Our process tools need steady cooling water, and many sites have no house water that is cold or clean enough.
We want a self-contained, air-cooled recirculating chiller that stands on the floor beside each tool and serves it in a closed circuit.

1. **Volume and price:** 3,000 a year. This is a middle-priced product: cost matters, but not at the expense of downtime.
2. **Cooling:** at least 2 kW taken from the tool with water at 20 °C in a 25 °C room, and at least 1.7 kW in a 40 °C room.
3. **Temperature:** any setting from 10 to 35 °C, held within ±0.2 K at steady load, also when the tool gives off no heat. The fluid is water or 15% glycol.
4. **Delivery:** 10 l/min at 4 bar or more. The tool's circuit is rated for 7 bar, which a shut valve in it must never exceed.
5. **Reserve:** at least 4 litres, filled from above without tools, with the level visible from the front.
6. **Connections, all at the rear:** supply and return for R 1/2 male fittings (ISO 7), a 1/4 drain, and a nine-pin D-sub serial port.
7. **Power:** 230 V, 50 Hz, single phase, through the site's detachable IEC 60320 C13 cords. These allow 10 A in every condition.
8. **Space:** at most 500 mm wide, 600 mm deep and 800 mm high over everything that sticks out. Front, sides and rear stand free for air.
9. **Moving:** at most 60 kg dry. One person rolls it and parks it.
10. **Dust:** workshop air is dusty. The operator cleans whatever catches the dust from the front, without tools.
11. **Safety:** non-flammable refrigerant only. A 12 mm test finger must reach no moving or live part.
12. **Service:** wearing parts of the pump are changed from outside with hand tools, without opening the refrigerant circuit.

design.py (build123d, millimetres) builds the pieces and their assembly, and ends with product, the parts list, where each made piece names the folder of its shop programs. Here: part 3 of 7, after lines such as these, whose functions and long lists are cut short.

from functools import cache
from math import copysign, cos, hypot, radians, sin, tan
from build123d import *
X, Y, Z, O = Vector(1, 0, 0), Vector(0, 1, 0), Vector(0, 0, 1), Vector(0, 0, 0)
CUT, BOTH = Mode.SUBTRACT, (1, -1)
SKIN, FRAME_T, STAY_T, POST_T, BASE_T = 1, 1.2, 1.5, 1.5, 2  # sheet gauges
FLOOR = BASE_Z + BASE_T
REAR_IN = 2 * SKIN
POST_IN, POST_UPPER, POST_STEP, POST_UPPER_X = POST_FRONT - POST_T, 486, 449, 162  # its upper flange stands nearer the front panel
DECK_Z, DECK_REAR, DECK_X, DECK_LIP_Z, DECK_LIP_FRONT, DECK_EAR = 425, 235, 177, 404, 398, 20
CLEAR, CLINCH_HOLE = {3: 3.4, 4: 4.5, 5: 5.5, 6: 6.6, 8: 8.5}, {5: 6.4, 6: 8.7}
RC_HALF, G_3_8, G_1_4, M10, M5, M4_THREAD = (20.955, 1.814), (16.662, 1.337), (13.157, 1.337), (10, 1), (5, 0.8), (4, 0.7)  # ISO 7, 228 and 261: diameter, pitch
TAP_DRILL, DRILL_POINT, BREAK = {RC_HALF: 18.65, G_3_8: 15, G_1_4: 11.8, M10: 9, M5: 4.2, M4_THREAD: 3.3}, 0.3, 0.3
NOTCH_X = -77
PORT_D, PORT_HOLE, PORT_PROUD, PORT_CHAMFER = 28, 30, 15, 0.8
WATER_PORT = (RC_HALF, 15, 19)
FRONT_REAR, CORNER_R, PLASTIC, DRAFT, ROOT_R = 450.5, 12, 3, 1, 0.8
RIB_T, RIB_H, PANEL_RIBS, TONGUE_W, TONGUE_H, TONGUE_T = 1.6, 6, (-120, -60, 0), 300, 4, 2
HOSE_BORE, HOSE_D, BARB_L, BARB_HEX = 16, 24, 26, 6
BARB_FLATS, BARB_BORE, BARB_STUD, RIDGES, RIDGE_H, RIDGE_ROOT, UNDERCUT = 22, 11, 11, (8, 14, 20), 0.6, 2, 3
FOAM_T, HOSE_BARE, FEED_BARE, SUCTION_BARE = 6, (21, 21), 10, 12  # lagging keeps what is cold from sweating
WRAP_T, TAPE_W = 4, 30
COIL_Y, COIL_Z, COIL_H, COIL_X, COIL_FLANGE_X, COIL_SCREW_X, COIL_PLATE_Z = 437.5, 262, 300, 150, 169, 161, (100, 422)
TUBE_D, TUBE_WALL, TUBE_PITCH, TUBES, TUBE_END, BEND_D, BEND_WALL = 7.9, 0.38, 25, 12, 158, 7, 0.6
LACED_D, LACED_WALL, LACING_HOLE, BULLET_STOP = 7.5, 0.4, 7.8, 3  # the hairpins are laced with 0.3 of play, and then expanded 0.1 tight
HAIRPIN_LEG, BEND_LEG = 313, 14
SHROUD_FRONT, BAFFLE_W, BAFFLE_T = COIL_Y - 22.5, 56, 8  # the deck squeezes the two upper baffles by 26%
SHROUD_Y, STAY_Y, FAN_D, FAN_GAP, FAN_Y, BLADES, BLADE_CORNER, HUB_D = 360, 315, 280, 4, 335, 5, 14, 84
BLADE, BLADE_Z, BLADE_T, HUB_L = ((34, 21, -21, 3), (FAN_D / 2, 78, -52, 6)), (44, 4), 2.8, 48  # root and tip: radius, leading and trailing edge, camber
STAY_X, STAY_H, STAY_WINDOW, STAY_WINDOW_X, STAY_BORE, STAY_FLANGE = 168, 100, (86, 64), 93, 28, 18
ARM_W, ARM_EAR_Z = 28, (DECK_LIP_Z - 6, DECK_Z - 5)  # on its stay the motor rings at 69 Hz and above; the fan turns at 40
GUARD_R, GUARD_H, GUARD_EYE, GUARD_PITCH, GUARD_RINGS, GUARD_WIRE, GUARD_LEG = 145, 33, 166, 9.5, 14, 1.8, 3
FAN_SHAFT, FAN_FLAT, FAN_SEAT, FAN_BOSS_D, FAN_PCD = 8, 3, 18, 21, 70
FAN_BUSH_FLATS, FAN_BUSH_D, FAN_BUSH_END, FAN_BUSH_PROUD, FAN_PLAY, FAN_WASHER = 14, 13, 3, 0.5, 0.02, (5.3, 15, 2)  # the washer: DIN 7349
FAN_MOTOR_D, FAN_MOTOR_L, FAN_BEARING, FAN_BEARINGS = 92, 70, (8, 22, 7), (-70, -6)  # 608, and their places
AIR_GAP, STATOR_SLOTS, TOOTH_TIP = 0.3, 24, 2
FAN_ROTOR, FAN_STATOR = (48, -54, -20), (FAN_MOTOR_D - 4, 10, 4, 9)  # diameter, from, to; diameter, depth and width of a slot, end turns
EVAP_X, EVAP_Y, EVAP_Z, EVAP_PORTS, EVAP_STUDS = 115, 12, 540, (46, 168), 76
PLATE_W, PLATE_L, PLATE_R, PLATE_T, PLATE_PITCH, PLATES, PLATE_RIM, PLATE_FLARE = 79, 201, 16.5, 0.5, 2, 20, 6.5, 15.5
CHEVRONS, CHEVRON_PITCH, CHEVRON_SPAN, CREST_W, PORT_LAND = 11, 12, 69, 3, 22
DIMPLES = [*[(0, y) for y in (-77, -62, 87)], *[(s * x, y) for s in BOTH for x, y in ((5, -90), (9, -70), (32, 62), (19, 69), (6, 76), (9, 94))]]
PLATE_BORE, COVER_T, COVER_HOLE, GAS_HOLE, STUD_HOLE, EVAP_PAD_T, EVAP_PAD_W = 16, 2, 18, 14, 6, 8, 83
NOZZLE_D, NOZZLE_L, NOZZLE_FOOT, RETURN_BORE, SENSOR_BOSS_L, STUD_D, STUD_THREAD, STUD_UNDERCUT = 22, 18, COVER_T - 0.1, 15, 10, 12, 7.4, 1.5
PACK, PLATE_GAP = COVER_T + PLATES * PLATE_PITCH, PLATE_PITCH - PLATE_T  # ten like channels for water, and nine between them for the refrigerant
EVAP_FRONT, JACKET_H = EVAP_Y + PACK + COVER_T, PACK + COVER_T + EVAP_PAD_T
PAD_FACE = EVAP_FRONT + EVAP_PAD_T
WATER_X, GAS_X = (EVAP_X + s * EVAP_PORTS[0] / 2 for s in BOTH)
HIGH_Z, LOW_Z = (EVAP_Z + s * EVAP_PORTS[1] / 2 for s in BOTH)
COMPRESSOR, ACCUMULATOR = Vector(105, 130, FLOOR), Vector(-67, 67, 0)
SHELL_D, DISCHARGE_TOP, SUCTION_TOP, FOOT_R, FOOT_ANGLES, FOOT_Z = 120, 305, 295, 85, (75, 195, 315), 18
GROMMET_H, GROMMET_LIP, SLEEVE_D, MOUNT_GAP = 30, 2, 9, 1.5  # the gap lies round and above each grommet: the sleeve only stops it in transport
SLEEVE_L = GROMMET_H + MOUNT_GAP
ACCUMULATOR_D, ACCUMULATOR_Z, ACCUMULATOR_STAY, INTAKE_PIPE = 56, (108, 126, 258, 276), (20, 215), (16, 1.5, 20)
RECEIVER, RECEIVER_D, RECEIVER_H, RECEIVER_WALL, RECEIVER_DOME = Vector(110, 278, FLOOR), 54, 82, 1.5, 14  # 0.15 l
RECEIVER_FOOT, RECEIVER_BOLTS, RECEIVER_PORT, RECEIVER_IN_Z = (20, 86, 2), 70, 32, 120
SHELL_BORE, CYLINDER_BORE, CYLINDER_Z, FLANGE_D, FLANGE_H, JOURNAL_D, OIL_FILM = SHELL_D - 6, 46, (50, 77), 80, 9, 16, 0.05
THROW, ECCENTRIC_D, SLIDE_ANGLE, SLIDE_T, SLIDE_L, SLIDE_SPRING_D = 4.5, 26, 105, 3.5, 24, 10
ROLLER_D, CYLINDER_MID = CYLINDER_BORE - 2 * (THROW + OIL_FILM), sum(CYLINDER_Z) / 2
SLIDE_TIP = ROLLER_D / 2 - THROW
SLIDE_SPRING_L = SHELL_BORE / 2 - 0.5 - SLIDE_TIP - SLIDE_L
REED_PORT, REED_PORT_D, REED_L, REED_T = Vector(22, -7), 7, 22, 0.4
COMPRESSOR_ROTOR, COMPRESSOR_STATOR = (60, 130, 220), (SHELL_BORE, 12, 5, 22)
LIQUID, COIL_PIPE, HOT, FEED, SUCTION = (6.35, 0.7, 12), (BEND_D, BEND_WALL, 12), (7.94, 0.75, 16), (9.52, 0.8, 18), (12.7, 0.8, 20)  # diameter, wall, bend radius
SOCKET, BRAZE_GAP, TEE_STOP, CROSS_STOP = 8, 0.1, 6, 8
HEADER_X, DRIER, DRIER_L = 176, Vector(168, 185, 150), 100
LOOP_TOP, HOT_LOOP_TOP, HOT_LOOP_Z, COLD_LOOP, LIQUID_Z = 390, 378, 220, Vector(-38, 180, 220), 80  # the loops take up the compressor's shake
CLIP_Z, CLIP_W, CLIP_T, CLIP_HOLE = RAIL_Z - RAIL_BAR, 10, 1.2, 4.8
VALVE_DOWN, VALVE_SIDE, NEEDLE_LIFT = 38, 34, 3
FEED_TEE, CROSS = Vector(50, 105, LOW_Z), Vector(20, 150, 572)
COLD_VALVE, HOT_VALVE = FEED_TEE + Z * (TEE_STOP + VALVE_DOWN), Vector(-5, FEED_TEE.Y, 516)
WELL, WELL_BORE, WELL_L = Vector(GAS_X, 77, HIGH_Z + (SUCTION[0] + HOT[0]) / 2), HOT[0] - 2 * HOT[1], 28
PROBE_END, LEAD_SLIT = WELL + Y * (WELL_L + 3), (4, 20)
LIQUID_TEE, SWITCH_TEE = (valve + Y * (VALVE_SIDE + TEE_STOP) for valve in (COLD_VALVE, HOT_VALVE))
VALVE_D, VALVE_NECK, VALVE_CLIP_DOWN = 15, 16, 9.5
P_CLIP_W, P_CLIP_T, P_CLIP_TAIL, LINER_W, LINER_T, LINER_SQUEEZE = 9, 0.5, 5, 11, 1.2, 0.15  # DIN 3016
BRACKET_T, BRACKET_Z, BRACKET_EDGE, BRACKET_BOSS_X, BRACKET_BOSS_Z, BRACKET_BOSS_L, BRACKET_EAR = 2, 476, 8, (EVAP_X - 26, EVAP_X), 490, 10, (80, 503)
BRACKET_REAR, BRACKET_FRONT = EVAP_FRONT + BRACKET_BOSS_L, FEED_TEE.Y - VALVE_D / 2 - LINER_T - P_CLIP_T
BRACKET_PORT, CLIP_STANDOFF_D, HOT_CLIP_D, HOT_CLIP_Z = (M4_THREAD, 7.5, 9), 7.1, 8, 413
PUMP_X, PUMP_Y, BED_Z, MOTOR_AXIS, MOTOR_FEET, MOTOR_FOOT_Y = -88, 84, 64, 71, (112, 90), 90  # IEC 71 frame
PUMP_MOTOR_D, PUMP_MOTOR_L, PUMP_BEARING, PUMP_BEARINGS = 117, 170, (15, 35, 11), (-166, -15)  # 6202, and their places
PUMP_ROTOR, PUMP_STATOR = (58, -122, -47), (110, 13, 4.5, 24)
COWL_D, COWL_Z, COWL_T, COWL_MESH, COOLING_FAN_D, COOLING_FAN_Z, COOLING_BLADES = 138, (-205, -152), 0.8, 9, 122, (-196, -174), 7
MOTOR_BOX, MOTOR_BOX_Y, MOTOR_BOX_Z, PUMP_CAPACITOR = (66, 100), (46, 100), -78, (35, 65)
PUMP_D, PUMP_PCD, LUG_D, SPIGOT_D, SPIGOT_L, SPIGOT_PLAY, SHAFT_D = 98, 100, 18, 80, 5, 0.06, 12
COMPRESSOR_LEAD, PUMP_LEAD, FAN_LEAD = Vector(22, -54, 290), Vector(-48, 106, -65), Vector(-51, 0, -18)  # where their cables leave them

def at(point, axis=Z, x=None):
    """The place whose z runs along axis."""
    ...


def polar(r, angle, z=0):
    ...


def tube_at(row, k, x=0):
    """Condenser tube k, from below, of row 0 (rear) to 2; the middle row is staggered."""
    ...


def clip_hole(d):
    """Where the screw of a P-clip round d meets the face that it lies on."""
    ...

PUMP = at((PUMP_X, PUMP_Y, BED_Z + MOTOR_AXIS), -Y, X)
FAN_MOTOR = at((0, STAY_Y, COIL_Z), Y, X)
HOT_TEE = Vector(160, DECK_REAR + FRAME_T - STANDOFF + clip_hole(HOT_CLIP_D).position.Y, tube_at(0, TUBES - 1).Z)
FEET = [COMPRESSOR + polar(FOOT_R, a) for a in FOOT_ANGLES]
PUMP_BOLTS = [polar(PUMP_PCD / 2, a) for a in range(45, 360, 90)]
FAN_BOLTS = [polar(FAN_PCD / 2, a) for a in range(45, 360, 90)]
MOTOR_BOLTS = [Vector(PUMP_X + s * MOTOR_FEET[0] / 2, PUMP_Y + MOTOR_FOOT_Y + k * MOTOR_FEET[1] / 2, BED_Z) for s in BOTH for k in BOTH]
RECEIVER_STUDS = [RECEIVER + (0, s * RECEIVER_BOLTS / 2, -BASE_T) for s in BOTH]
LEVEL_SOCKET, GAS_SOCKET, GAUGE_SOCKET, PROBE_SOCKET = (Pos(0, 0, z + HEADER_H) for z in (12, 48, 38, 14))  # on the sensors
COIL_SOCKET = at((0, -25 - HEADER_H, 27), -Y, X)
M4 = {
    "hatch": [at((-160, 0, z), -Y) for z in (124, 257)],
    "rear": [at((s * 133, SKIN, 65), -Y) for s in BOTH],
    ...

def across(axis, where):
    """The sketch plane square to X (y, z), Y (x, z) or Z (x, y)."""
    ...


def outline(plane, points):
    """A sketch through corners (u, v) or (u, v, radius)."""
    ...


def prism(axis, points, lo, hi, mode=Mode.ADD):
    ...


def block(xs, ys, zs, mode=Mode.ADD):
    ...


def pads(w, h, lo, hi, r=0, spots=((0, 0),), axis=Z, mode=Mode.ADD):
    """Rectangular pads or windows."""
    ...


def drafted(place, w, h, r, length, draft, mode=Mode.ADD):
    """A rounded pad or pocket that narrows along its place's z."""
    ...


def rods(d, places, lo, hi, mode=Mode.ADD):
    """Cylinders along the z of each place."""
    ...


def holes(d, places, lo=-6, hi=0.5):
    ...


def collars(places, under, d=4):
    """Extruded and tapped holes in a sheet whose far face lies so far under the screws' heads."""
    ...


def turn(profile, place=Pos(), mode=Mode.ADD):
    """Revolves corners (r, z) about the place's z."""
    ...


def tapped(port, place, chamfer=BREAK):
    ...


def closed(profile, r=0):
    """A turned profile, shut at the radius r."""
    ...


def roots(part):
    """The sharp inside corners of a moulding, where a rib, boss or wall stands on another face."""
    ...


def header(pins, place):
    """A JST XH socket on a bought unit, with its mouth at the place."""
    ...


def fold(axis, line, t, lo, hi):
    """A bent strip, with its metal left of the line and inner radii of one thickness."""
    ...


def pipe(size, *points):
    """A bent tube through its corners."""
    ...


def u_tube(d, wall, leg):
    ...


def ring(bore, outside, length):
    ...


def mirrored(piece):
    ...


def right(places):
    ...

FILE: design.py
def make_right_coil_plate():
    with BuildPart() as part:
        fold(Z, [(COIL_FLANGE_X, POST_IN), (COIL_X, POST_IN), (COIL_X, SHROUD_Y), (COIL_FLANGE_X, SHROUD_Y)], SKIN, *COIL_PLATE_Z)
        holes(LACING_HOLE, [at(tube_at(row, k, COIL_X + SKIN), X) for row in range(3) for k in range(TUBES)])
        collars(right(M4["coil low"]), BASE_T + POST_T + SKIN)
        collars(right(M4["coil high"]), POST_T + SKIN)
        collars(right(M4["shroud"]), 2 * SKIN)
        collars(right(M4["stay feet"]), STAY_T + 2 * SKIN)
        holes(7, right(M4["stay"]))
    return part.part


def make_left_coil_plate():
    return mirrored(make_right_coil_plate())


def make_hairpin():
    """As expanded in the coil: the bullets stop short of the bend."""
    bend, (r, laced) = u_tube(LACED_D, LACED_WALL, 1), (TUBE_D / 2, LACED_D / 2)
    with BuildPart() as part:
        add(bend)
        for s in BOTH:
            turn([(laced, 1), (r, BULLET_STOP), (r, HAIRPIN_LEG), (r - TUBE_WALL, HAIRPIN_LEG), (r - TUBE_WALL, BULLET_STOP), (laced - LACED_WALL, 1)], Pos(X * (s * TUBE_PITCH / 2)))
    return part.part


def make_return_bend():
    return u_tube(BEND_D, BEND_WALL, BEND_LEG)


def make_coil_baffle():
    """It shuts the fins' edges, so that the fan draws no warm air back out of the cabinet."""
    with BuildPart() as part:
        pads(2 * COIL_X, BAFFLE_W, 0, BAFFLE_T, 3)
    return part.part


def make_shroud():
    rear, front = SHROUD_Y - SKIN, SHROUD_FRONT
    low, high = (COIL_Z - s * (COIL_H / 2 + 2) for s in BOTH)
    with BuildPart() as part:
        fold(X, [(front, high), (rear, high), (rear, low), (front, low)], SKIN, 0.5 - COIL_X, COIL_X - 0.5)
        pads(2 * COIL_FLANGE_X, COIL_H - 2, rear, SHROUD_Y, 3, [(0, COIL_Z)], Y)
        holes(FAN_D + 2 * FAN_GAP, [at((0, SHROUD_Y, COIL_Z), Y)])
        holes(CLEAR[4], M4["shroud"] + M4["stay feet"])
        collars(M4["stay"], STAY_T + SKIN)
        collars(M4["guard"], GUARD_LEG + SKIN)
    return part.part


def make_fan_stay():
    """Its bridge is a channel, its feet are screwed through the shroud to the coil's plates, and an arm to the deck keeps it from swaying."""
    foot, leg, web = SHROUD_Y - SKIN - STAY_T, FAN_D / 2 + 9, STAY_Y + STAY_T
    end, lip, (z0, z1) = leg - 7, FRAME_T - DECK_X, ARM_EAR_Z
    low, high = (COIL_Z - s * (STAY_H / 2 + 3 * STAY_T) for s in BOTH)
    with BuildPart() as part:
        fold(Z, [(-STAY_X, foot), (-leg, foot), (-leg, STAY_Y), (leg, STAY_Y), (leg, foot), (STAY_X, foot)], STAY_T, COIL_Z - STAY_H / 2, COIL_Z + STAY_H / 2)
        fold(X, [(web - STAY_FLANGE, low), (web, low), (web, COIL_Z)], STAY_T, -end, end)
        fold(X, [(web, COIL_Z), (web, high), (web - STAY_FLANGE, high)], STAY_T, ARM_W + 3 - end, end)
        prism(Y, [(-end, COIL_Z), (ARM_W - end, COIL_Z), (ARM_W - end, z1, 5), (lip + 8, z1), (lip + 8, z0), (-end, z0 - 26)], STAY_Y, web)
        fold(Z, [(lip + 8, web), (lip, web), (lip, web - STAY_FLANGE)], STAY_T, z0, z1)
        collars(M4["stay arm"], FRAME_T + STAY_T)
        pads(*STAY_WINDOW, STAY_Y, STAY_Y + STAY_T, 8, [(s * STAY_WINDOW_X, COIL_Z) for s in BOTH], Y, CUT)
        holes(STAY_BORE, [FAN_MOTOR], 0, STAY_T)
        holes(CLEAR[4], M4["fan motor"] + M4["stay"] + M4["stay feet"])
    return part.part


def make_fan_guard():
    """A basket of wire rings on four legs, behind the fan."""
    lap, foot = (GUARD_LEG + GUARD_WIRE) / 2 - 0.5, GUARD_LEG / 2
    rings = [(GUARD_R - 5 - k * GUARD_PITCH, GUARD_H) for k in range(GUARD_RINGS)] + [(GUARD_R, GUARD_H - 7 - k * GUARD_PITCH) for k in range(3)]
    with BuildPart() as leg:
        prism(Y, [(rings[GUARD_RINGS - 1][0] - 2, GUARD_H + lap - foot), (GUARD_R + lap - foot, GUARD_H + lap - foot, 2), (GUARD_R + lap - foot, 0, 5), (GUARD_EYE, 0),
                  (GUARD_EYE, GUARD_LEG), (GUARD_R + lap + foot, GUARD_LEG, 2), (GUARD_R + lap + foot, GUARD_H + lap + foot, 5), (rings[GUARD_RINGS - 1][0] - 2, GUARD_H + lap + foot)], -foot, foot)
        rods(CLEAR[4] + 2 * GUARD_LEG, [X * GUARD_EYE], 0, GUARD_LEG)
        holes(CLEAR[4], [X * GUARD_EYE], 0, GUARD_LEG)
    with BuildPart() as part:
        with PolarLocations(0, 4):
            add(leg.part)
        for r, z in rings:
            with Locations(Pos(0, 0, z) * Rot(0, 0, 45)):
                Torus(r, GUARD_WIRE / 2)
    return part.part

def blade_layer(lo, hi):
    """What lies from lo to hi above the rear face of a cambered blade, steep at the root and flat at the tip. It leads on the coil's side."""
    with BuildPart() as part:
        for r, lead, trail, camber in BLADE:
            with BuildSketch(Plane.YZ.offset(r)):
                with BuildLine():
                    faces = [ThreePointArc((lead, BLADE_Z[0] + t), ((lead + trail) / 2, sum(BLADE_Z) / 2 + camber + t), (trail, BLADE_Z[1] + t)) for t in (lo, hi)]
                    Line(faces[0] @ 0, faces[1] @ 0)
                    Line(faces[0] @ 1, faces[1] @ 1)
                make_face()
        loft(ruled=True)
    return part.part


def fan_blade():
    layer, ((root, root_lead, root_trail, _), (tip, tip_lead, tip_trail, _)) = blade_layer(0, BLADE_T), BLADE
    with BuildPart() as part:
        add(layer)
        with BuildSketch() as plan:
            Polygon((root, root_lead - 0.1), (root, root_trail + 0.1), (tip, tip_trail + 0.1), (tip, tip_lead - 0.1), align=None)
            Circle(FAN_D / 2 - 0.1, mode=Mode.INTERSECT)
            fillet([v for v in plan.vertices() if v.X > root + 1 and abs(v.Y) > 1], BLADE_CORNER)
        extrude(amount=HUB_L, mode=Mode.INTERSECT)
    return part.part


def hub_flank():
    """Above a blade the hub is drafted the other way."""
    layer, r = blade_layer(BLADE_T / 2, HUB_L), HUB_D / 2
    with BuildPart() as part:
        add(layer)
        turn([(0, 0), (r + 0.9, 0), (r + 0.3, HUB_L), (0, HUB_L)], Rot(0, 0, 180), Mode.INTERSECT)
    return part.part


def bush_end(z, way):
    """An end of the fan's bush, from its face to the corners of the hexagon."""
    r, step = FAN_BUSH_D / 2, z - way * FAN_BUSH_END
    return [(r - BREAK, z), (r, z - way * BREAK), (r, step), (0.6 * FAN_BUSH_FLATS, step)]


def bush_form():
    with BuildPart() as part:
        from_hexagon(FAN_BUSH_FLATS, bush_end(FAN_SEAT, 1) + bush_end(0, -1)[::-1])
    return part.part


def make_fan_bush():
    """The fan is moulded over its hexagon. Nut and shoulder bear on brass alone, and its broached bore takes the shaft's flat."""
    form = bush_form()
    with BuildPart() as part:
        add(form)
        with BuildSketch():
            Circle(FAN_SHAFT / 2 + FAN_PLAY)
            split(bisect_by=Plane.YZ.offset(FAN_FLAT + FAN_PLAY), keep=Keep.BOTTOM)
        extrude(amount=FAN_SEAT, mode=CUT)
    return part.part


def hub_pocket():
    """The room between two of the hub's ribs."""
    r, half, lean = HUB_D / 2 - BLADE_T, 180 / BLADES, tan(radians(DRAFT))
    with BuildPart() as part:
        turn([(FAN_BOSS_D / 2, PLASTIC), (r - 0.4, PLASTIC), (r - 0.2, FAN_SEAT + 1), (FAN_BOSS_D / 2 - 0.3, FAN_SEAT + 1)], Rot(0, 0, 180))
        for s in BOTH:
            way = polar(1, s * (half - 90))
            split(bisect_by=Plane(way * (RIB_T / 2) + Z * FAN_SEAT, z_dir=way + Z * lean))
        fillet(part.edges().filter_by_position(Axis.Z, 0, FAN_SEAT - 1), 1)
    return part.part


def make_fan():
    blade, flank, pocket, bush, r = fan_blade(), hub_flank(), hub_pocket(), bush_form(), HUB_D / 2
    with BuildPart() as part:
        turn([(0, 0), (r - 0.6, 0, 2), (r, HUB_L), (0, HUB_L)], Rot(0, 0, 180))
        with PolarLocations(0, BLADES):
            add(flank)
            add(blade)
            add(pocket, mode=CUT)
        fillet(roots(part).filter_by(lambda e: e.length > HUB_L), ROOT_R)
        turn(closed([(r - BLADE_T, FAN_SEAT - 2 * FAN_BUSH_PROUD, ROOT_R), (r - BLADE_T + 0.4, HUB_L)]), mode=CUT)
        with Locations(Z * -FAN_BUSH_PROUD):
            add(bush, mode=CUT)
    return part.part


def motor_room(bearing, places, outside, low, high):
    """The room between a motor's end shields, with the hubs that hold its bearings."""
    bore, seat, width = bearing
    hub, inner = seat / 2 + 3, (places[0] + width, places[1])
    turn(closed([(hub, inner[0]), (hub, low), (outside / 2, low, 3), (outside / 2, high, 3), (hub, high), (hub, inner[1])]), mode=CUT)
    holes(seat, [Z * z for z in places], 0, width)
    holes(bore + 1, [O], places[0] - 2, 10)


def stator_slots(rotor, stator, mode):
    (d, low, high), (_, depth, width, _) = rotor, stator
    with Locations((0, 0, (low + high) / 2)), PolarLocations((d + depth) / 2 + TOOTH_TIP, STATOR_SLOTS):
        Box(depth, width, high - low, mode=mode)


def stator_pack(rotor, stator):
    with BuildPart() as part:
        rods(stator[0], [O], *rotor[1:])
        holes(rotor[0] + 2 * AIR_GAP, [O], *rotor[1:])
        stator_slots(rotor, stator, CUT)
    return part.part


def winding(rotor, stator):
    (d, *ends), (_, depth, _, end_turns) = rotor, stator
    inner, outer = d / 2 + TOOTH_TIP - 0.5, d / 2 + TOOTH_TIP + depth + 4
    with BuildPart() as part:
        for z, s in zip(ends, BOTH):
            turn([(inner, z), (outer, z, 3), (outer, z - s * end_turns, end_turns / 3), (inner, z - s * end_turns, end_turns / 3)])
        stator_slots(rotor, stator, Mode.ADD)
    return part.part


def make_fan_bearing():
    return ring(*FAN_BEARING)


def make_fan_motor():
    r, end, seam = FAN_MOTOR_D / 2, -FAN_MOTOR_L, -FAN_MOTOR_L / 2
    with BuildPart() as part:
        turn(closed([(16, end - 5), (18, end), (r, end, 5), (r, seam - 3), (r + 2, seam - 3), (r + 2, seam + 3), (r, seam + 3), (r, 0, 4), (STAY_BORE / 2 - 0.1, 0), (STAY_BORE / 2 - 0.1, 6)]))
        rods(11, [at(FAN_LEAD, -X)], -8, 0)
        motor_room(FAN_BEARING, FAN_BEARINGS, FAN_STATOR[0], end + 2, -2)
        rods(9, FAN_BOLTS, -10, 0)
        holes(4, FAN_BOLTS, -9, 0)
    return part.part


def make_fan_stator():
    return stator_pack(FAN_ROTOR, FAN_STATOR)


def make_fan_winding():
    return winding(FAN_ROTOR, FAN_STATOR)


def make_fan_shaft():
    shoulder = FAN_Y - STAY_Y
    with BuildPart() as part:
        rods(FAN_SHAFT, [O], FAN_BEARINGS[0], shoulder + FAN_SEAT - 0.5)
        rods(FAN_ROTOR[0], [O], *FAN_ROTOR[1:])
        rods(14, [O], shoulder - 2, shoulder)
        block((FAN_FLAT, 5), (-5, 5), (shoulder, 60), CUT)
        rods(5, [O], shoulder, shoulder + FAN_SEAT + 10)
    return part.part



PLATE_PORTS = [(s * EVAP_PORTS[0] / 2, k * EVAP_PORTS[1] / 2) for s in BOTH for k in BOTH]  # gas high, gas low, water high, water low
BOSS_SPOTS = [(EVAP_X - x, BRACKET_BOSS_Z - EVAP_Z) for x in BRACKET_BOSS_X]


def chevron(z, y, grow):
    half, rise, w = CHEVRON_SPAN / 2 + grow, 0.5, CREST_W / 2 + 1.12 * grow
    return outline(across(Z, z), [(x, y + 8 - rise * abs(x) + side * w) for side in BOTH for x in (-half * side, 0, half * side)])


def plate_room(z, height):
    """The room above one face of a plate: its underside at z = 0, its top at the thickness."""
    gap, flank = PLATE_GAP, 2.6
    wall = z / cos(radians(PLATE_FLARE)) - z * tan(radians(PLATE_FLARE))
    with BuildPart() as part:
        drafted(Pos(0, 0, z), PLATE_W - 2 * wall, PLATE_L - 2 * wall, PLATE_R - wall, height, -PLATE_FLARE)
        fillet(part.edges().group_by(Axis.Z)[0], 2 - z)
        with Locations(*[(*p, z + gap / 2) for p in PLATE_PORTS[:2]]):
            Cone(PORT_LAND / 2 + flank, PORT_LAND / 2, gap, mode=CUT)
        for y in ((k - CHEVRONS // 2) * CHEVRON_PITCH for k in range(CHEVRONS)):
            loft([chevron(z, y, flank), chevron(z + gap, y, 0)], ruled=True, mode=CUT)
        with Locations(*[(*p, z + gap / 2) for p in DIMPLES]):
            Cone(CREST_W / 2 + flank, CREST_W / 2, gap, mode=CUT)
    return part.part


def make_channel_plate():
    """A tray whose flared rim nests in the next. Two raised ports shut its channel off from one fluid."""
    under, over = (plate_room(z, PLATE_RIM) for z in (0, PLATE_T))
    with BuildPart() as part:
        add(under)
        add(over, mode=CUT)
        holes(PLATE_BORE, PLATE_PORTS, 0, PLATE_RIM)
    return part.part


def make_port_ring():
    """It shuts a gas port off from the dry room between an outer plate and its cover."""
    return ring(GAS_HOLE, PORT_LAND, PLATE_GAP)


def make_evaporator_back():
    with BuildPart() as part:
        pads(PLATE_W - 1, PLATE_L - 1, 0, COVER_T, PLATE_R)
        holes(COVER_HOLE, [PLATE_PORTS[2]], 0, COVER_T)
        holes(STUD_HOLE, [(0, s * EVAP_STUDS / 2) for s in BOTH], 0, COVER_T)
    return part.part


def make_evaporator_front():
    with BuildPart() as part:
        pads(PLATE_W - 3, PLATE_L - 3, 0, COVER_T, PLATE_R - 1.5)
        holes(GAS_HOLE, PLATE_PORTS[:2], 0, COVER_T)
        holes(COVER_HOLE, PLATE_PORTS[2:], 0, COVER_T)
        holes(STUD_HOLE, BOSS_SPOTS, 0, COVER_T)
    return part.part


def barb_profile(z):
    """A hose tail that stands on z, from its tip down."""
    crest, root = (HOSE_BORE + RIDGE_H) / 2, (HOSE_BORE - RIDGE_H) / 2
    ridges = [p for k in RIDGES[::-1] for p in ((crest, z + k + 0.5), (crest, z + k), (root, z + k), (root, z + k - RIDGE_ROOT))]
    return [(root - 0.5, z + BARB_L), *ridges, (HOSE_BORE / 2, z + RIDGES[0] - 2 * RIDGE_ROOT), (HOSE_BORE / 2, z)]


def stud_profile(size, z, length, undercut=UNDERCUT):
    """A male thread that stands on z, from its tip down into its undercut."""
    r, root = size[0] / 2, round(size[0] / 2 - 0.75 * size[1], 1)
    return [(root, z + length), (r, z + length - r + root), (r, z + undercut), (root, z + undercut), (root, z)]


def nose_profile(mouth, way):
    """The outside of a water port, from its mouth to z = 0."""
    return [(PORT_D / 2 - PORT_CHAMFER, mouth), (PORT_D / 2, mouth - way * PORT_CHAMFER), (PORT_D / 2, 0)]


def socket_profile(d):
    r = round(d / 2 + 1.5, 1)
    return [(r - BREAK, NOZZLE_L), (r, NOZZLE_L - BREAK), (r, 6), (NOZZLE_D / 2, 3), (NOZZLE_D / 2, 0)]


def socket_bore(d):
    """The brazing socket for a tube of d, down to the bore under it."""
    r = (d + BRAZE_GAP) / 2
    return [(r + BREAK, NOZZLE_L), (r, NOZZLE_L - BREAK), (r, NOZZLE_L - SOCKET), (round(d - 1.5) / 2, NOZZLE_L - SOCKET)]


def collar_profile(d, high):
    return [(d / 2 - BREAK, high), (d / 2, high - BREAK), (d / 2, 0)]


RETURN_L, STUD_REACH = EVAP_Y + PORT_PROUD, EVAP_Y - REAR_IN
WATER_NOZZLE = barb_profile(BARB_HEX) + collar_profile(NOZZLE_D, BARB_HEX)
EVAPORATOR_STUD = stud_profile(M5, STUD_REACH, STUD_THREAD, STUD_UNDERCUT) + collar_profile(STUD_D, STUD_REACH)


def footed(profile, hole=COVER_HOLE):
    """A turned fitting whose foot stands in a cover's hole."""
    r = (hole - BRAZE_GAP) / 2
    turn(closed([*profile, (r, 0), (r, -NOZZLE_FOOT)]))


def make_return_port():
    with BuildPart() as part:
        footed(nose_profile(RETURN_L, 1))
        holes(RETURN_BORE, [O], -NOZZLE_FOOT, RETURN_L)
        tapped(WATER_PORT, Pos(0, 0, RETURN_L), PORT_CHAMFER)  # ISO 7, 1/2
    return part.part


def make_water_nozzle():
    with BuildPart() as part:
        footed(WATER_NOZZLE)
        holes(BARB_BORE, [O], -NOZZLE_FOOT, BARB_HEX + BARB_L)
    return part.part


def pipe_nozzle(d):
    bore = socket_bore(d)
    with BuildPart() as part:
        footed(socket_profile(d), GAS_HOLE)
        turn(closed([*bore, (bore[-1][0], -NOZZLE_FOOT)]), mode=CUT)
    return part.part


def make_feed_nozzle():
    return pipe_nozzle(FEED[0])


def make_suction_nozzle():
    return pipe_nozzle(SUCTION[0])


def make_sensor_boss():
    with BuildPart() as part:
        footed(collar_profile(NOZZLE_D, SENSOR_BOSS_L))
        tapped((M10, 2 * SENSOR_BOSS_L, SENSOR_BOSS_L), Pos(0, 0, SENSOR_BOSS_L))
    return part.part


def make_bracket_boss():
    with BuildPart() as part:
        footed(collar_profile(STUD_D, BRACKET_BOSS_L), STUD_HOLE)
        tapped(BRACKET_PORT, Pos(0, 0, BRACKET_BOSS_L))
    return part.part


def make_evaporator_stud():
    with BuildPart() as part:
        footed(EVAPORATOR_STUD, STUD_HOLE)
    return part.part


def make_jacket():
    back = EVAP_Y - REAR_IN
    with BuildPart() as part:
        drafted(Pos(0, 0, -back), PLATE_W + 14, PLATE_L + 14, PLATE_R + 7, back + JACKET_H, -DRAFT)
        drafted(Pos(), PLATE_W + 2.5, PLATE_L + 2.5, PLATE_R + 1.25, JACKET_H, -DRAFT, CUT)
        holes(PORT_D, [PLATE_PORTS[2]], -back)
        holes(STUD_D, [(0, s * EVAP_STUDS / 2) for s in BOTH], -back)
    return part.part


EVAP_PAD_L, END_PAD_R = EVAP_PORTS[1] - NOZZLE_D, (EVAP_PAD_W - EVAP_PORTS[0]) / 2
END_PAD_HALF = [((EVAP_PORTS[0] + s * NOZZLE_D) / 2, k * NOZZLE_D / 2, NOZZLE_D / 2 - 0.5 if k > 0 else 1) for s, k in ((-1, -1), (-1, 1), (1, 1), (1, -1))]
END_PAD_HALF += [(EVAP_PAD_W / 2, -NOZZLE_D / 2, 1), (EVAP_PAD_W / 2, END_PAD_R, END_PAD_R)]
END_PAD = [(s * x, y, r) for s in BOTH for x, y, r in END_PAD_HALF[::s]]


def make_evaporator_pad():
    with BuildPart() as part:
        pads(EVAP_PAD_W, EVAP_PAD_L, 0, EVAP_PAD_T, 1)
        holes(STUD_D, BOSS_SPOTS, 0, EVAP_PAD_T)
    return part.part


def make_end_pad():
    """Its notches slip over two nozzles, whose axes lie at y = 0. With the middle pad, two of them fill the jacket's mouth."""
    with BuildPart() as part:
        prism(Z, END_PAD, 0, EVAP_PAD_T)
    return part.part


# ---------------------------------------------------------------- compressor, valves and pipes

def accumulator_profile(grow):
    (foot, low, high, neck), r, mitre = ACCUMULATOR_Z, ACCUMULATOR_D / 2 + grow, grow * tan(radians(22.5))
    return closed([(10 + mitre, foot - grow), (r, low - mitre, 10 + grow), (r, high + mitre, 10 + grow), (8 + grow, neck + mitre), (8 + grow, SUCTION_TOP + grow)])


def make_compressor():
    r, out, into = SHELL_D / 2, (HOT[0] + BRAZE_GAP) / 2, (SUCTION[0] + BRAZE_GAP) / 2
    toward, (stay_d, stay_z) = ACCUMULATOR.normalized(), ACCUMULATOR_STAY
    elbow = pipe(INTAKE_PIPE, ACCUMULATOR + Z * 230, ACCUMULATOR + Z * CYLINDER_MID, toward * (r - 2) + Z * CYLINDER_MID)  # its standpipe keeps liquid back
    with BuildPart() as part:
        turn([(0, 10), (r, 22, 14), (r, 256), (r + 1.5, 256), (r + 1.5, 276, 14), (6, 280), (6, DISCHARGE_TOP), (0, DISCHARGE_TOP)])
        for angle in FOOT_ANGLES:
            extrude(outline(Plane(Pos(0, 0, FOOT_Z) * Rot(0, 0, angle)), [(30, -30), (FOOT_R + 15, -14, 11), (FOOT_R + 15, 14, 11), (30, 30)]), 3)
        holes(17, [p - COMPRESSOR for p in FEET], 0, 30)
        rods(44, [(22, -24)], 270, 304)  # terminal cover
        rods(13, [at(COMPRESSOR_LEAD, -Y)], -12, 0)
        turn(accumulator_profile(0), Pos(ACCUMULATOR))
        rods(stay_d, [at(Z * stay_z, toward)], r - 2, r + 10)  # accumulator's bracket
        turn([(0, 13), (SHELL_BORE / 2, 24.5, 11), (SHELL_BORE / 2, 273, 11), (3, 277), (3, DISCHARGE_TOP - SOCKET), (out, DISCHARGE_TOP - SOCKET), (out, DISCHARGE_TOP), (0, DISCHARGE_TOP)], mode=CUT)
        turn([(0, 108), (6.5, 108), (6.5, 112), (26, 130), (26, 255), (5.5, 274), (5.5, SUCTION_TOP - SOCKET), (into, SUCTION_TOP - SOCKET), (into, SUCTION_TOP), (0, SUCTION_TOP)], Pos(ACCUMULATOR), CUT)
        add(elbow)
        holes(SUCTION[0], [at(Z * CYLINDER_MID, toward)], 0, r + 2)
    return part.part


def make_accumulator_wrap():
    """It covers the accumulator from the suction loop's sleeve to where its elbow enters the warm shell."""
    (d, _, radius), (stay_d, stay_z), toward = INTAKE_PIPE, ACCUMULATOR_STAY, -ACCUMULATOR.normalized()
    foot, bend = ACCUMULATOR_Z[0], Z * CYLINDER_MID
    elbow = pipe((d + 2 * WRAP_T, WRAP_T, radius), Z * (foot - 1), bend, bend + toward * (ACCUMULATOR.length - SHELL_D / 2 - 1))
    with BuildPart() as part:
        turn(accumulator_profile(WRAP_T))
        turn(accumulator_profile(0), mode=CUT)
        holes(d, [Z * foot], -WRAP_T, 0)
        holes(SUCTION[0], [Z * SUCTION_TOP], 0, WRAP_T)
        holes(stay_d, [at(Z * stay_z, toward)], 0, ACCUMULATOR_D)
        add(elbow)
    return part.part


def make_compressor_cylinder():
    r, (low, top) = SHELL_BORE / 2, CYLINDER_Z
    with BuildPart() as part:
        rods(SHELL_BORE, [O], low, top)
        holes(CYLINDER_BORE, [O], low, top)
        block((0, SLIDE_TIP + SLIDE_L + 2 * THROW + 2), [s * (SLIDE_T + OIL_FILM) / 2 for s in BOTH], CYLINDER_Z, CUT)
        holes(SLIDE_SPRING_D + 1, [at(Z * CYLINDER_MID, X)], SLIDE_TIP + SLIDE_L - 2, r - 0.5)
        holes(SUCTION[0], [Rot(0, 0, -SLIDE_ANGLE) * at(Z * CYLINDER_MID, ACCUMULATOR)], 0, r)
        holes(12, [polar((FLANGE_D + SHELL_BORE) / 4, a) for a in range(75, 300, 42)], low, top)  # the oil runs back to the sump
    return part.part


def crank_bearing(length):
    """A flange that shuts the cylinder, with a plain bearing in its hub."""
    r = JOURNAL_D / 2
    turn(closed([(FLANGE_D / 2, 0), (FLANGE_D / 2, FLANGE_H), (r + 5, FLANGE_H, 2), (r + 3.5, length)], r + OIL_FILM))


def make_compressor_main_bearing():
    with BuildPart() as part:
        crank_bearing(48)
        holes(REED_PORT_D, [REED_PORT], 0, FLANGE_H)
    return part.part


def make_compressor_lower_bearing():
    with BuildPart() as part:
        crank_bearing(18)
    return part.part


def make_compressor_reed():
    """The discharge reed, under the stop that limits its lift."""
    tip, root, w = REED_PORT_D / 2 + 1, 6 - REED_L, REED_PORT_D / 2 + 1
    with BuildPart() as part:
        prism(X, [(-REED_L, 0), (tip, 0), (tip, REED_T), (root, REED_T), (tip, 3), (tip, 5), (root, 2 + REED_T, 20), (-REED_L, 2 + REED_T)], -w, w)
    return part.part


def make_compressor_stator():
    pack = stator_pack(COMPRESSOR_ROTOR, COMPRESSOR_STATOR)
    with BuildPart() as part:
        add(pack)
        pads(SHELL_BORE - 7, SHELL_BORE - 7, *COMPRESSOR_ROTOR[1:], mode=Mode.INTERSECT)  # the gas rises past four flats
    return part.part


def make_compressor_winding():
    return winding(COMPRESSOR_ROTOR, COMPRESSOR_STATOR)


def make_compressor_rotor():
    low, top = CYLINDER_Z
    with BuildPart() as part:
        rods(JOURNAL_D, [O], low - 22, COMPRESSOR_ROTOR[2] + 2)
        rods(COMPRESSOR_ROTOR[0], [O], *COMPRESSOR_ROTOR[1:])
        rods(ECCENTRIC_D, [(-THROW, 0)], low + OIL_FILM, top - OIL_FILM)
        holes(JOURNAL_D / 2, [O], 0, top + 20)  # the oil climbs the shaft
        holes(2.5, [at(Z * z, -X) for z in (low - 4, CYLINDER_MID, top + 6)], 0, ECCENTRIC_D)
    return part.part


def make_compressor_roller():
    return ring(ECCENTRIC_D + OIL_FILM, ROLLER_D, CYLINDER_Z[1] - CYLINDER_Z[0] - 2 * OIL_FILM)


def make_compressor_vane():
    half = SLIDE_T / 2
    with BuildPart() as part:
        prism(Z, [(0, -half, 1.6), (SLIDE_L, -half), (SLIDE_L, half), (0, half, 1.6)], CYLINDER_Z[0] + OIL_FILM, CYLINDER_Z[1] - OIL_FILM)
    return part.part


def make_compressor_spring():
    return ring(SLIDE_SPRING_D - 1.8, SLIDE_SPRING_D, SLIDE_SPRING_L)


def make_compressor_mount():
    """A lip at its foot centres it on the sleeve; above that the rubber shears freely."""
    r, bore = SLEEVE_D / 2, SLEEVE_D / 2 + MOUNT_GAP
    with BuildPart() as part:
        turn([(r, 0), (14, 0), (14, 6), (12, 9), (14, 12), (14, FOOT_Z), (8.5, FOOT_Z), (8.5, FOOT_Z + 3), (10.5, FOOT_Z + 3), (8, GROMMET_H),
              (bore, GROMMET_H), (bore, GROMMET_LIP), (r, GROMMET_LIP)])
    return part.part


def make_mount_sleeve():
    with BuildPart() as part:
        turn([(3.3, 0), (SLEEVE_D / 2, 0), (SLEEVE_D / 2, SLEEVE_L), (11, SLEEVE_L), (11, SLEEVE_L + 2), (3.3, SLEEVE_L + 2)])
    return part.part


def fitting(stop, *branches):
    """A wrought copper tee or cross: each branch is its way and the tube that it takes."""
    with BuildPart() as part:
        core = max(d for _, d in branches) + 2
        Box(core, core, core)
        fillet(part.edges(), 2)
        for way, d in branches:
            rods(d + 1.8, [at(O, way)], 0, stop + SOCKET)
        Box(core - 4, core - 4, core - 4, mode=CUT)
        for way, d in branches:
            holes(d + BRAZE_GAP, [at(O, way)], stop, stop + SOCKET)
            holes(min(d - 1.4, core - 4.2), [at(O, way)], 0, stop)
    return part.part


def make_hot_gas_tee():
    return fitting(TEE_STOP, (Z, HOT[0]), (-Z, HOT[0]), (Y, BEND_D))


def make_liquid_tee():
    return fitting(TEE_STOP, (Y, LIQUID[0]), (-Y, LIQUID[0]), (Z, LIQUID[0]))


def make_switch_tee():
    return fitting(TEE_STOP, (Y, HOT[0]), (-Y, LIQUID[0]), (Z, LIQUID[0]))


FEED_BRANCHES = (X, FEED[0]), (-X, HOT[0]), (Z, LIQUID[0])
CROSS_BRANCHES = (Z, SUCTION[0]), (-Z, SUCTION[0]), (Y, LIQUID[0]), (-Y, LIQUID[0])


def make_feed_tee():
    return fitting(TEE_STOP, *FEED_BRANCHES)


def make_suction_cross():
    return fitting(CROSS_STOP, *CROSS_BRANCHES)


def fitting_wrap(stop, branches, reaches):
    """Foam tape over a tee or cross, and so far from its middle along each tube."""
    core = max(d for _, d in branches) + 2
    with BuildPart() as part:
        Box(*[core + 2 * WRAP_T] * 3)
        fillet(part.edges(), WRAP_T)
        for (way, d), reach in zip(branches, reaches):
            rods(d + 1.8 + 2 * WRAP_T, [at(O, way)], 0, reach)
        Box(core, core, core, mode=CUT)
        for (way, d), reach in zip(branches, reaches):
            holes(d + 1.8, [at(O, way)], 0, stop + SOCKET)
            holes(d, [at(O, way)], 0, reach)
    return part.part


def make_tee_wrap():
    return fitting_wrap(TEE_STOP, FEED_BRANCHES, (TEE_STOP + FEED_BARE, TAPE_W, TEE_STOP + VALVE_DOWN - VALVE_NECK))


def make_cross_wrap():
    return fitting_wrap(CROSS_STOP, CROSS_BRANCHES, (CROSS_STOP + SUCTION_BARE, CROSS_STOP + SUCTION_BARE, TAPE_W, TAPE_W))


GAS_IN, LIQUID_OUT, INTAKE, NOZZLE_Y = tube_at(0, TUBES - 1), tube_at(2, 0), COMPRESSOR + ACCUMULATOR, EVAP_FRONT + NOZZLE_L - SOCKET
PIPES = {  # size, then the corners in the way of the flow
    "Discharge pipe": (HOT, COMPRESSOR + Z * (DISCHARGE_TOP - SOCKET), (COMPRESSOR.X, COMPRESSOR.Y, HOT_LOOP_TOP), (COMPRESSOR.X, HOT_TEE.Y, HOT_LOOP_TOP),
                       (COMPRESSOR.X, HOT_TEE.Y, HOT_LOOP_Z), (HOT_TEE.X, HOT_TEE.Y, HOT_LOOP_Z), HOT_TEE - Z * TEE_STOP),
    "Condenser inlet": (COIL_PIPE, HOT_TEE + Y * TEE_STOP, (HOT_TEE.X, 270, GAS_IN.Z), (HEADER_X, 320, GAS_IN.Z), GAS_IN + X * HEADER_X, GAS_IN + X * (TUBE_END - SOCKET)),
    "Condenser outlet": (COIL_PIPE, LIQUID_OUT + X * (TUBE_END - SOCKET), LIQUID_OUT + X * HEADER_X, (HEADER_X, LIQUID_OUT.Y, LIQUID_Z),
                         (HEADER_X, RECEIVER.Y, RECEIVER_IN_Z), (RECEIVER.X + RECEIVER_PORT, RECEIVER.Y, RECEIVER_IN_Z)),
    "Receiver pipe": (COIL_PIPE, (RECEIVER.X + RECEIVER_PORT, RECEIVER.Y, LIQUID_Z), (HEADER_X, RECEIVER.Y, LIQUID_Z), (DRIER.X, DRIER.Y, LIQUID_Z), DRIER + Z * SOCKET),
    "Liquid pipe": (LIQUID, DRIER + Z * (DRIER_L - SOCKET), (DRIER.X, DRIER.Y, LIQUID_TEE.Z), (LIQUID_TEE.X, DRIER.Y, LIQUID_TEE.Z), LIQUID_TEE + Y * TEE_STOP),
    "Hot gas pipe": (HOT, HOT_TEE + Z * TEE_STOP, (HOT_TEE.X, HOT_TEE.Y, HOT_VALVE.Z), (HOT_VALVE.X, HOT_TEE.Y, HOT_VALVE.Z), SWITCH_TEE + Y * TEE_STOP),
    "Bypass elbow": (HOT, HOT_VALVE - Z * (VALVE_DOWN - SOCKET), (HOT_VALVE.X, HOT_VALVE.Y, LOW_Z), FEED_TEE - X * TEE_STOP),
    "Feed pipe": (FEED, FEED_TEE + X * TEE_STOP, (GAS_X, FEED_TEE.Y, LOW_Z), (GAS_X, NOZZLE_Y, LOW_Z)),
    "Suction pipe": (SUCTION, (GAS_X, NOZZLE_Y, HIGH_Z), (GAS_X, CROSS.Y, HIGH_Z), (CROSS.X, CROSS.Y, HIGH_Z), CROSS + Z * CROSS_STOP),
    "Suction loop": (SUCTION, CROSS - Z * CROSS_STOP, (CROSS.X, CROSS.Y, COLD_LOOP.Z), COLD_LOOP, (COLD_LOOP.X, COLD_LOOP.Y, LOOP_TOP),
                     (INTAKE.X, INTAKE.Y, LOOP_TOP), INTAKE + Z * (SUCTION_TOP - SOCKET)),
}


def make_discharge_pipe():
    return pipe(*PIPES["Discharge pipe"])


def make_condenser_inlet():
    return pipe(*PIPES["Condenser inlet"])


def make_condenser_outlet():
    return pipe(*PIPES["Condenser outlet"])


def make_receiver_pipe():
    return pipe(*PIPES["Receiver pipe"])


def make_liquid_pipe():
    return pipe(*PIPES["Liquid pipe"])


def make_hot_gas_pipe():
    return pipe(*PIPES["Hot gas pipe"])


def make_bypass_elbow():
    return pipe(*PIPES["Bypass elbow"])


def make_feed_pipe():
    return pipe(*PIPES["Feed pipe"])


def make_suction_pipe():
    return pipe(*PIPES["Suction pipe"])


def make_suction_loop():
    return pipe(*PIPES["Suction loop"])


def lagging(size, *corners, bare):
    """A foam sleeve over a pipe or hose, which leaves so much bare at each end."""
    points = [Vector(p) for p in corners]
    start, end = (a + (b - a).normalized() * length for (a, b), length in zip((points[:2], points[:-3:-1]), bare))
    return pipe((size[0] + 2 * FOAM_T, FOAM_T, size[2]), start, *points[1:-1], end)


def make_pipe_sleeve():
    """It starts at the well's wrap; the probe's lead comes out through its slit."""
    sleeve = lagging(*PIPES["Suction pipe"], bare=(PROBE_END.Y - NOZZLE_Y, SUCTION_BARE))
    with BuildPart() as part:
        add(sleeve)
        pads(*LEAD_SLIT, WELL.Z - LEAD_SLIT[0] / 2, WELL.Z + FOAM_T, spots=[(WELL.X, PROBE_END.Y + LEAD_SLIT[1] / 2)], mode=CUT)
    return part.part


def make_loop_sleeve():
    return lagging(*PIPES["Suction loop"], bare=(SUCTION_BARE, SUCTION_BARE))


def make_feed_sleeve():
    """It is stretched over the nozzle, up to the evaporator's pad."""
    sleeve = lagging(*PIPES["Feed pipe"], bare=(FEED_BARE, PAD_FACE - NOZZLE_Y))
    with BuildPart() as part:
        add(sleeve)
        turn(closed(socket_profile(FEED[0])), at((GAS_X, EVAP_FRONT, LOW_Z), Y), CUT)
    return part.part


def make_well_wrap():
    """It covers the suction nozzle, and keeps the cabinet's warmth off the pipe's probe."""
    with BuildPart() as part:
        with BuildSketch():
            SlotCenterToCenter(HOT[0], SUCTION[0] + 2 * FOAM_T)
            SlotCenterToCenter(HOT[0], SUCTION[0], mode=CUT)
        extrude(amount=PROBE_END.Y - PAD_FACE)
        turn(closed(socket_profile(SUCTION[0])), Pos(-HOT[0] / 2, 0, -EVAP_PAD_T), CUT)
    return part.part

def make_pipe_clip():
    """Its dart snaps into the rail at z = 0; its jaws open toward x."""
    r, reach, dart = LIQUID[0] / 2, DECK_X - DRIER.X, CLIP_HOLE / 2
    with BuildPart() as part:
        pads(CLIP_W, CLIP_W, 0, CLIP_T, 1)
        pads(CLIP_T, CLIP_W, 0, reach - r)
        rods(2 * (r + CLIP_T), [at(Z * reach, Y)], -CLIP_W / 2, CLIP_W / 2)
        holes(2 * r, [at(Z * reach, Y)], -CLIP_W, CLIP_W)
        block((0, CLIP_W), (-CLIP_W, CLIP_W), (reach - r + 0.4, reach + r - 0.4), CUT)
        turn(closed([(dart, 0), (dart, -FRAME_T), (dart + 0.5, -FRAME_T), (dart - 0.5, -FRAME_T - 3)], dart - 1))
    return part.part


def make_valve_bracket():
    """A channel from the evaporator's bosses to the electrical box; both valves are clipped to its front leg."""
    t, edge, low, rear, front = BRACKET_T, BRACKET_EDGE, BRACKET_Z, BRACKET_REAR, BRACKET_FRONT
    cold, hot = (p.position for p in M4["valve clips"])
    floor, start, step, end = (rear + 2.5 * t, front - 2.5 * t), NOTCH_X + edge, HOT_VALVE.X + 2 * edge, BRACKET_BOSS_X[1] + edge
    with BuildPart() as part:
        fold(Y, [(NOTCH_X, BRACKET_EAR[1] + edge), (NOTCH_X, low), (end, low)], t, *floor)
        fold(X, [(rear, BRACKET_BOSS_Z + edge), (rear, low), (floor[1], low)], t, COLD_VALVE.X, end)
        fold(X, [(floor[0], low), (front, low), (front, hot.Z + edge)], t, start, cold.X + edge)
        prism(Y, [(step, hot.Z + edge), (step + hot.Z - cold.Z, cold.Z + edge), (end, cold.Z + edge), (end, hot.Z + edge)], front - t, front, CUT)  # room for the lower valve's coil
        holes(4, M4["valve clips"] + M4["bracket ear"])
        holes(CLEAR[4], M4["bracket"])
    return part.part


def p_clip(d):
    """A steel band round a rubber liner, with both its tails under one screw."""
    hole = clip_hole(d)
    x, y, _ = hole.position
    with BuildPart() as part:
        rods(d + 2 * (LINER_T + P_CLIP_T), [O], -P_CLIP_W / 2, P_CLIP_W / 2)
        block((0, x + P_CLIP_TAIL), (y, y + 2 * P_CLIP_T), (-P_CLIP_W / 2, P_CLIP_W / 2))
        fillet(part.edges().filter_by(Axis.Y).group_by(Axis.X)[-1], 3)
        holes(d + 2 * LINER_T, [O], -P_CLIP_W, P_CLIP_W)
        holes(CLEAR[4], [hole], 0, 2 * P_CLIP_T)
    return part.part


def clip_liner(d):
    with BuildPart() as part:
        rods(d + 2 * LINER_T, [O], -LINER_W / 2, LINER_W / 2)
        holes(d - 2 * LINER_SQUEEZE, [O], -LINER_W, LINER_W)
    return part.part


def make_valve_clip():
    return p_clip(VALVE_D)


def make_valve_clip_liner():
    return clip_liner(VALVE_D)


def make_hot_gas_clip():
    return p_clip(HOT_CLIP_D)


def make_hot_gas_clip_liner():
    return clip_liner(HOT_CLIP_D)


def make_charging_stub():
    r = LIQUID[0] / 2
    with BuildPart() as part:
        turn([(r - 0.7, 0), (r, 0), (r, 45), (5.5, 45), (5.5, 58), (6.5, 58), (6.5, 68, 1), (0, 68), (0, 45), (r - 0.7, 45)])
    return part.part


def make_receiver():
    """It holds the part of the charge that would flood the condenser. Liquid comes in at the top, and leaves by a dip tube from the floor."""
    w, length, foot = RECEIVER_FOOT
    r, top, outlet = RECEIVER_D / 2, foot + RECEIVER_H, LIQUID_Z - FLOOR
    ports, inner = [at(Z * z, X) for z in (RECEIVER_IN_Z - FLOOR, outlet)], r - 2 * RECEIVER_WALL
    dip = pipe(COIL_PIPE, (r, 0, outlet), (0, 0, outlet), (0, 0, foot + 6))
    with BuildPart() as part:
        pads(w, length, 0, foot, 5)
        for inset, mode in ((0, Mode.ADD), (RECEIVER_WALL, CUT)):
            turn(closed([(r - inset, z, RECEIVER_DOME - inset) for z in (foot + inset, top - inset)]), Rot(0, 0, 180), mode)
        rods(BEND_D + 2, ports, inner, RECEIVER_PORT + SOCKET)
        add(dip)
        holes(BEND_D - 2 * BEND_WALL, ports, inner, RECEIVER_PORT)
        holes(BEND_D + BRAZE_GAP, ports, RECEIVER_PORT, RECEIVER_PORT + SOCKET)
        holes(CLEAR[5], [p - RECEIVER for p in RECEIVER_STUDS], 0, BASE_T + foot)
    return part.part


def make_drier():
    a, b, top = (BEND_D + BRAZE_GAP) / 2, (LIQUID[0] + BRAZE_GAP) / 2, DRIER_L
    with BuildPart() as part:
        turn([(a, 0), (a + 1, 0), (a + 1, 10), (9.5, 20, 5), (9.5, top - 20, 5), (b + 1, top - 10), (b + 1, top), (b, top), (b, top - SOCKET), (2.5, top - SOCKET),
              (2.5, top - 12), (8.5, top - 22), (8.5, 22), (2.8, 12), (2.8, SOCKET), (a, SOCKET)])
    return part.part


def make_valve_body():
    r = LIQUID[0] / 2
    with BuildPart() as part:
        turn([(0, -VALVE_DOWN), (r, -VALVE_DOWN), (r, -VALVE_NECK), (VALVE_D / 2, -VALVE_NECK), (VALVE_D / 2, 10), (10, 10), (10, 14), (8.5, 14), (8.5, 48, 5), (0, 48)])
        rods(2 * r, [at(O, Y)], 0, VALVE_SIDE)
        turn([(0, -VALVE_DOWN), (2.4, -VALVE_DOWN), (2.4, -7), (0.9, -7), (0.9, -5), (4, -5), (4, 5), (1.55, 5), (1.55, 15), (7.6, 15), (7.6, 40 + NEEDLE_LIFT / 2), (0, 40 + NEEDLE_LIFT / 2)], mode=CUT)
        holes(4.8, [at(O, Y)], 0, VALVE_SIDE)
    return part.part


def make_valve_needle():
    seat = NEEDLE_LIFT / 2 - 5
    with BuildPart() as part:
        turn([(0, seat - 1.2), (0.85, seat), (1.5, seat), (1.5, 18), (7.4, 18), (7.4, 40), (0, 40)])
    return part.part


def make_valve_coil():
    with BuildPart() as part:
        turn([(8.5, 14), (19, 14, 2), (19, 40, 2), (8.5, 40)])
        block((-9, 9), (-25, -15), (18, 36))
        header(5, COIL_SOCKET)
    return part.part


def make_gas_pressure_sensor():
    r = LIQUID[0] / 2
    with BuildPart() as part:
        turn([(r - 0.7, 0), (r, 0), (r, 24), (9, 26), (9, 44), (7.5, 44), (7.5, 48), (0, 48), (0, 24), (r - 0.7, 24)])
        header(3, GAS_SOCKET)
    return part.part


def make_pressure_switch():
    """No valve or drier lies between it and the compressor. It breaks the coil circuit of the compressor's relay, whatever the controller does."""
    r = LIQUID[0] / 2
    with BuildPart() as part:
        turn([(r - 0.7, 0), (r, 0), (r, 22), (10, 24), (10, 30), (8, 30), (8, 48, 1), (0, 48), (0, 22), (r - 0.7, 22)])
        header(2, GAS_SOCKET)
    return part.part


def make_sensor_well():
    return ring(WELL_BORE, HOT[0], WELL_L)


def make_pipe_thermistor():
    return ring(0, WELL_BORE - 0.1, PROBE_END.Y - WELL.Y)



def make_pump_motor():
    feet, r, (w, length) = [PUMP.inverse() * Pos(p) for p in MOTOR_BOLTS], PUMP_MOTOR_D / 2, MOTOR_BOX
    with BuildPart() as part:
        turn(closed([(SPIGOT_D / 2 - 0.02, 2.5), (SPIGOT_D / 2 - 0.02, 0), (60, 0), (60, -14), (r, -16), (r, -PUMP_MOTOR_L, 4)]))
        with Locations((0, 0, -88)), PolarLocations(r + 3, 13, -18, 234):  # cooling ribs
            Box(10, 2.5, 140)
        for angle in range(45, 360, 90):  # lugs for the cowl
            revolve(outline(Plane(Rot(0, 0, angle - 3) * Plane.XZ.location), closed([(COWL_D / 2 - COWL_T, COWL_Z[1] - z) for z in (2, 12)], r - 1)), Axis.Z, 6)
        for s in BOTH:
            prism(Z, [(s * x, y - MOTOR_AXIS) for x, y in ((28, 0), (66, 0), (66, 7), (42, 7), (38, 40), (28, 30))], -MOTOR_FOOT_Y - 56, 56 - MOTOR_FOOT_Y)
        pads(w, length, *MOTOR_BOX_Y, 6, [(0, MOTOR_BOX_Z)], Y)  # terminal box
        turn(closed([(8, -35, 4), (8, -12), (9, -12), (9, 0, 4)]), at(PUMP_LEAD, Y))  # elbow gland
        turn(closed([(7, 0), (7, 11), (9.5, 11), (9.5, 16)]), at(PUMP_LEAD - Y * 26, X))
        pads(w - 5, length - 5, r + 3, MOTOR_BOX_Y[1] - 2.5, 3.5, [(0, MOTOR_BOX_Z)], Y, CUT)
        holes(10, [at(Z * (PUMP_ROTOR[2] + 8), Y)], r - 5, r + 4)  # for the winding's leads
        holes(7, feet, -1, 8)
        holes(6, PUMP_BOLTS, -13, 0)
        motor_room(PUMP_BEARING, PUMP_BEARINGS, PUMP_STATOR[0], 4 - PUMP_MOTOR_L, PUMP_BEARINGS[1] - 1)
        holes(PUMP_BEARING[0] + 1, [O], -PUMP_MOTOR_L, PUMP_BEARINGS[0])
    return part.part


def make_pump_stator():
    return stator_pack(PUMP_ROTOR, PUMP_STATOR)


def make_pump_winding():
    return winding(PUMP_ROTOR, PUMP_STATOR)


def make_pump_capacitor():
    return ring(0, *PUMP_CAPACITOR)
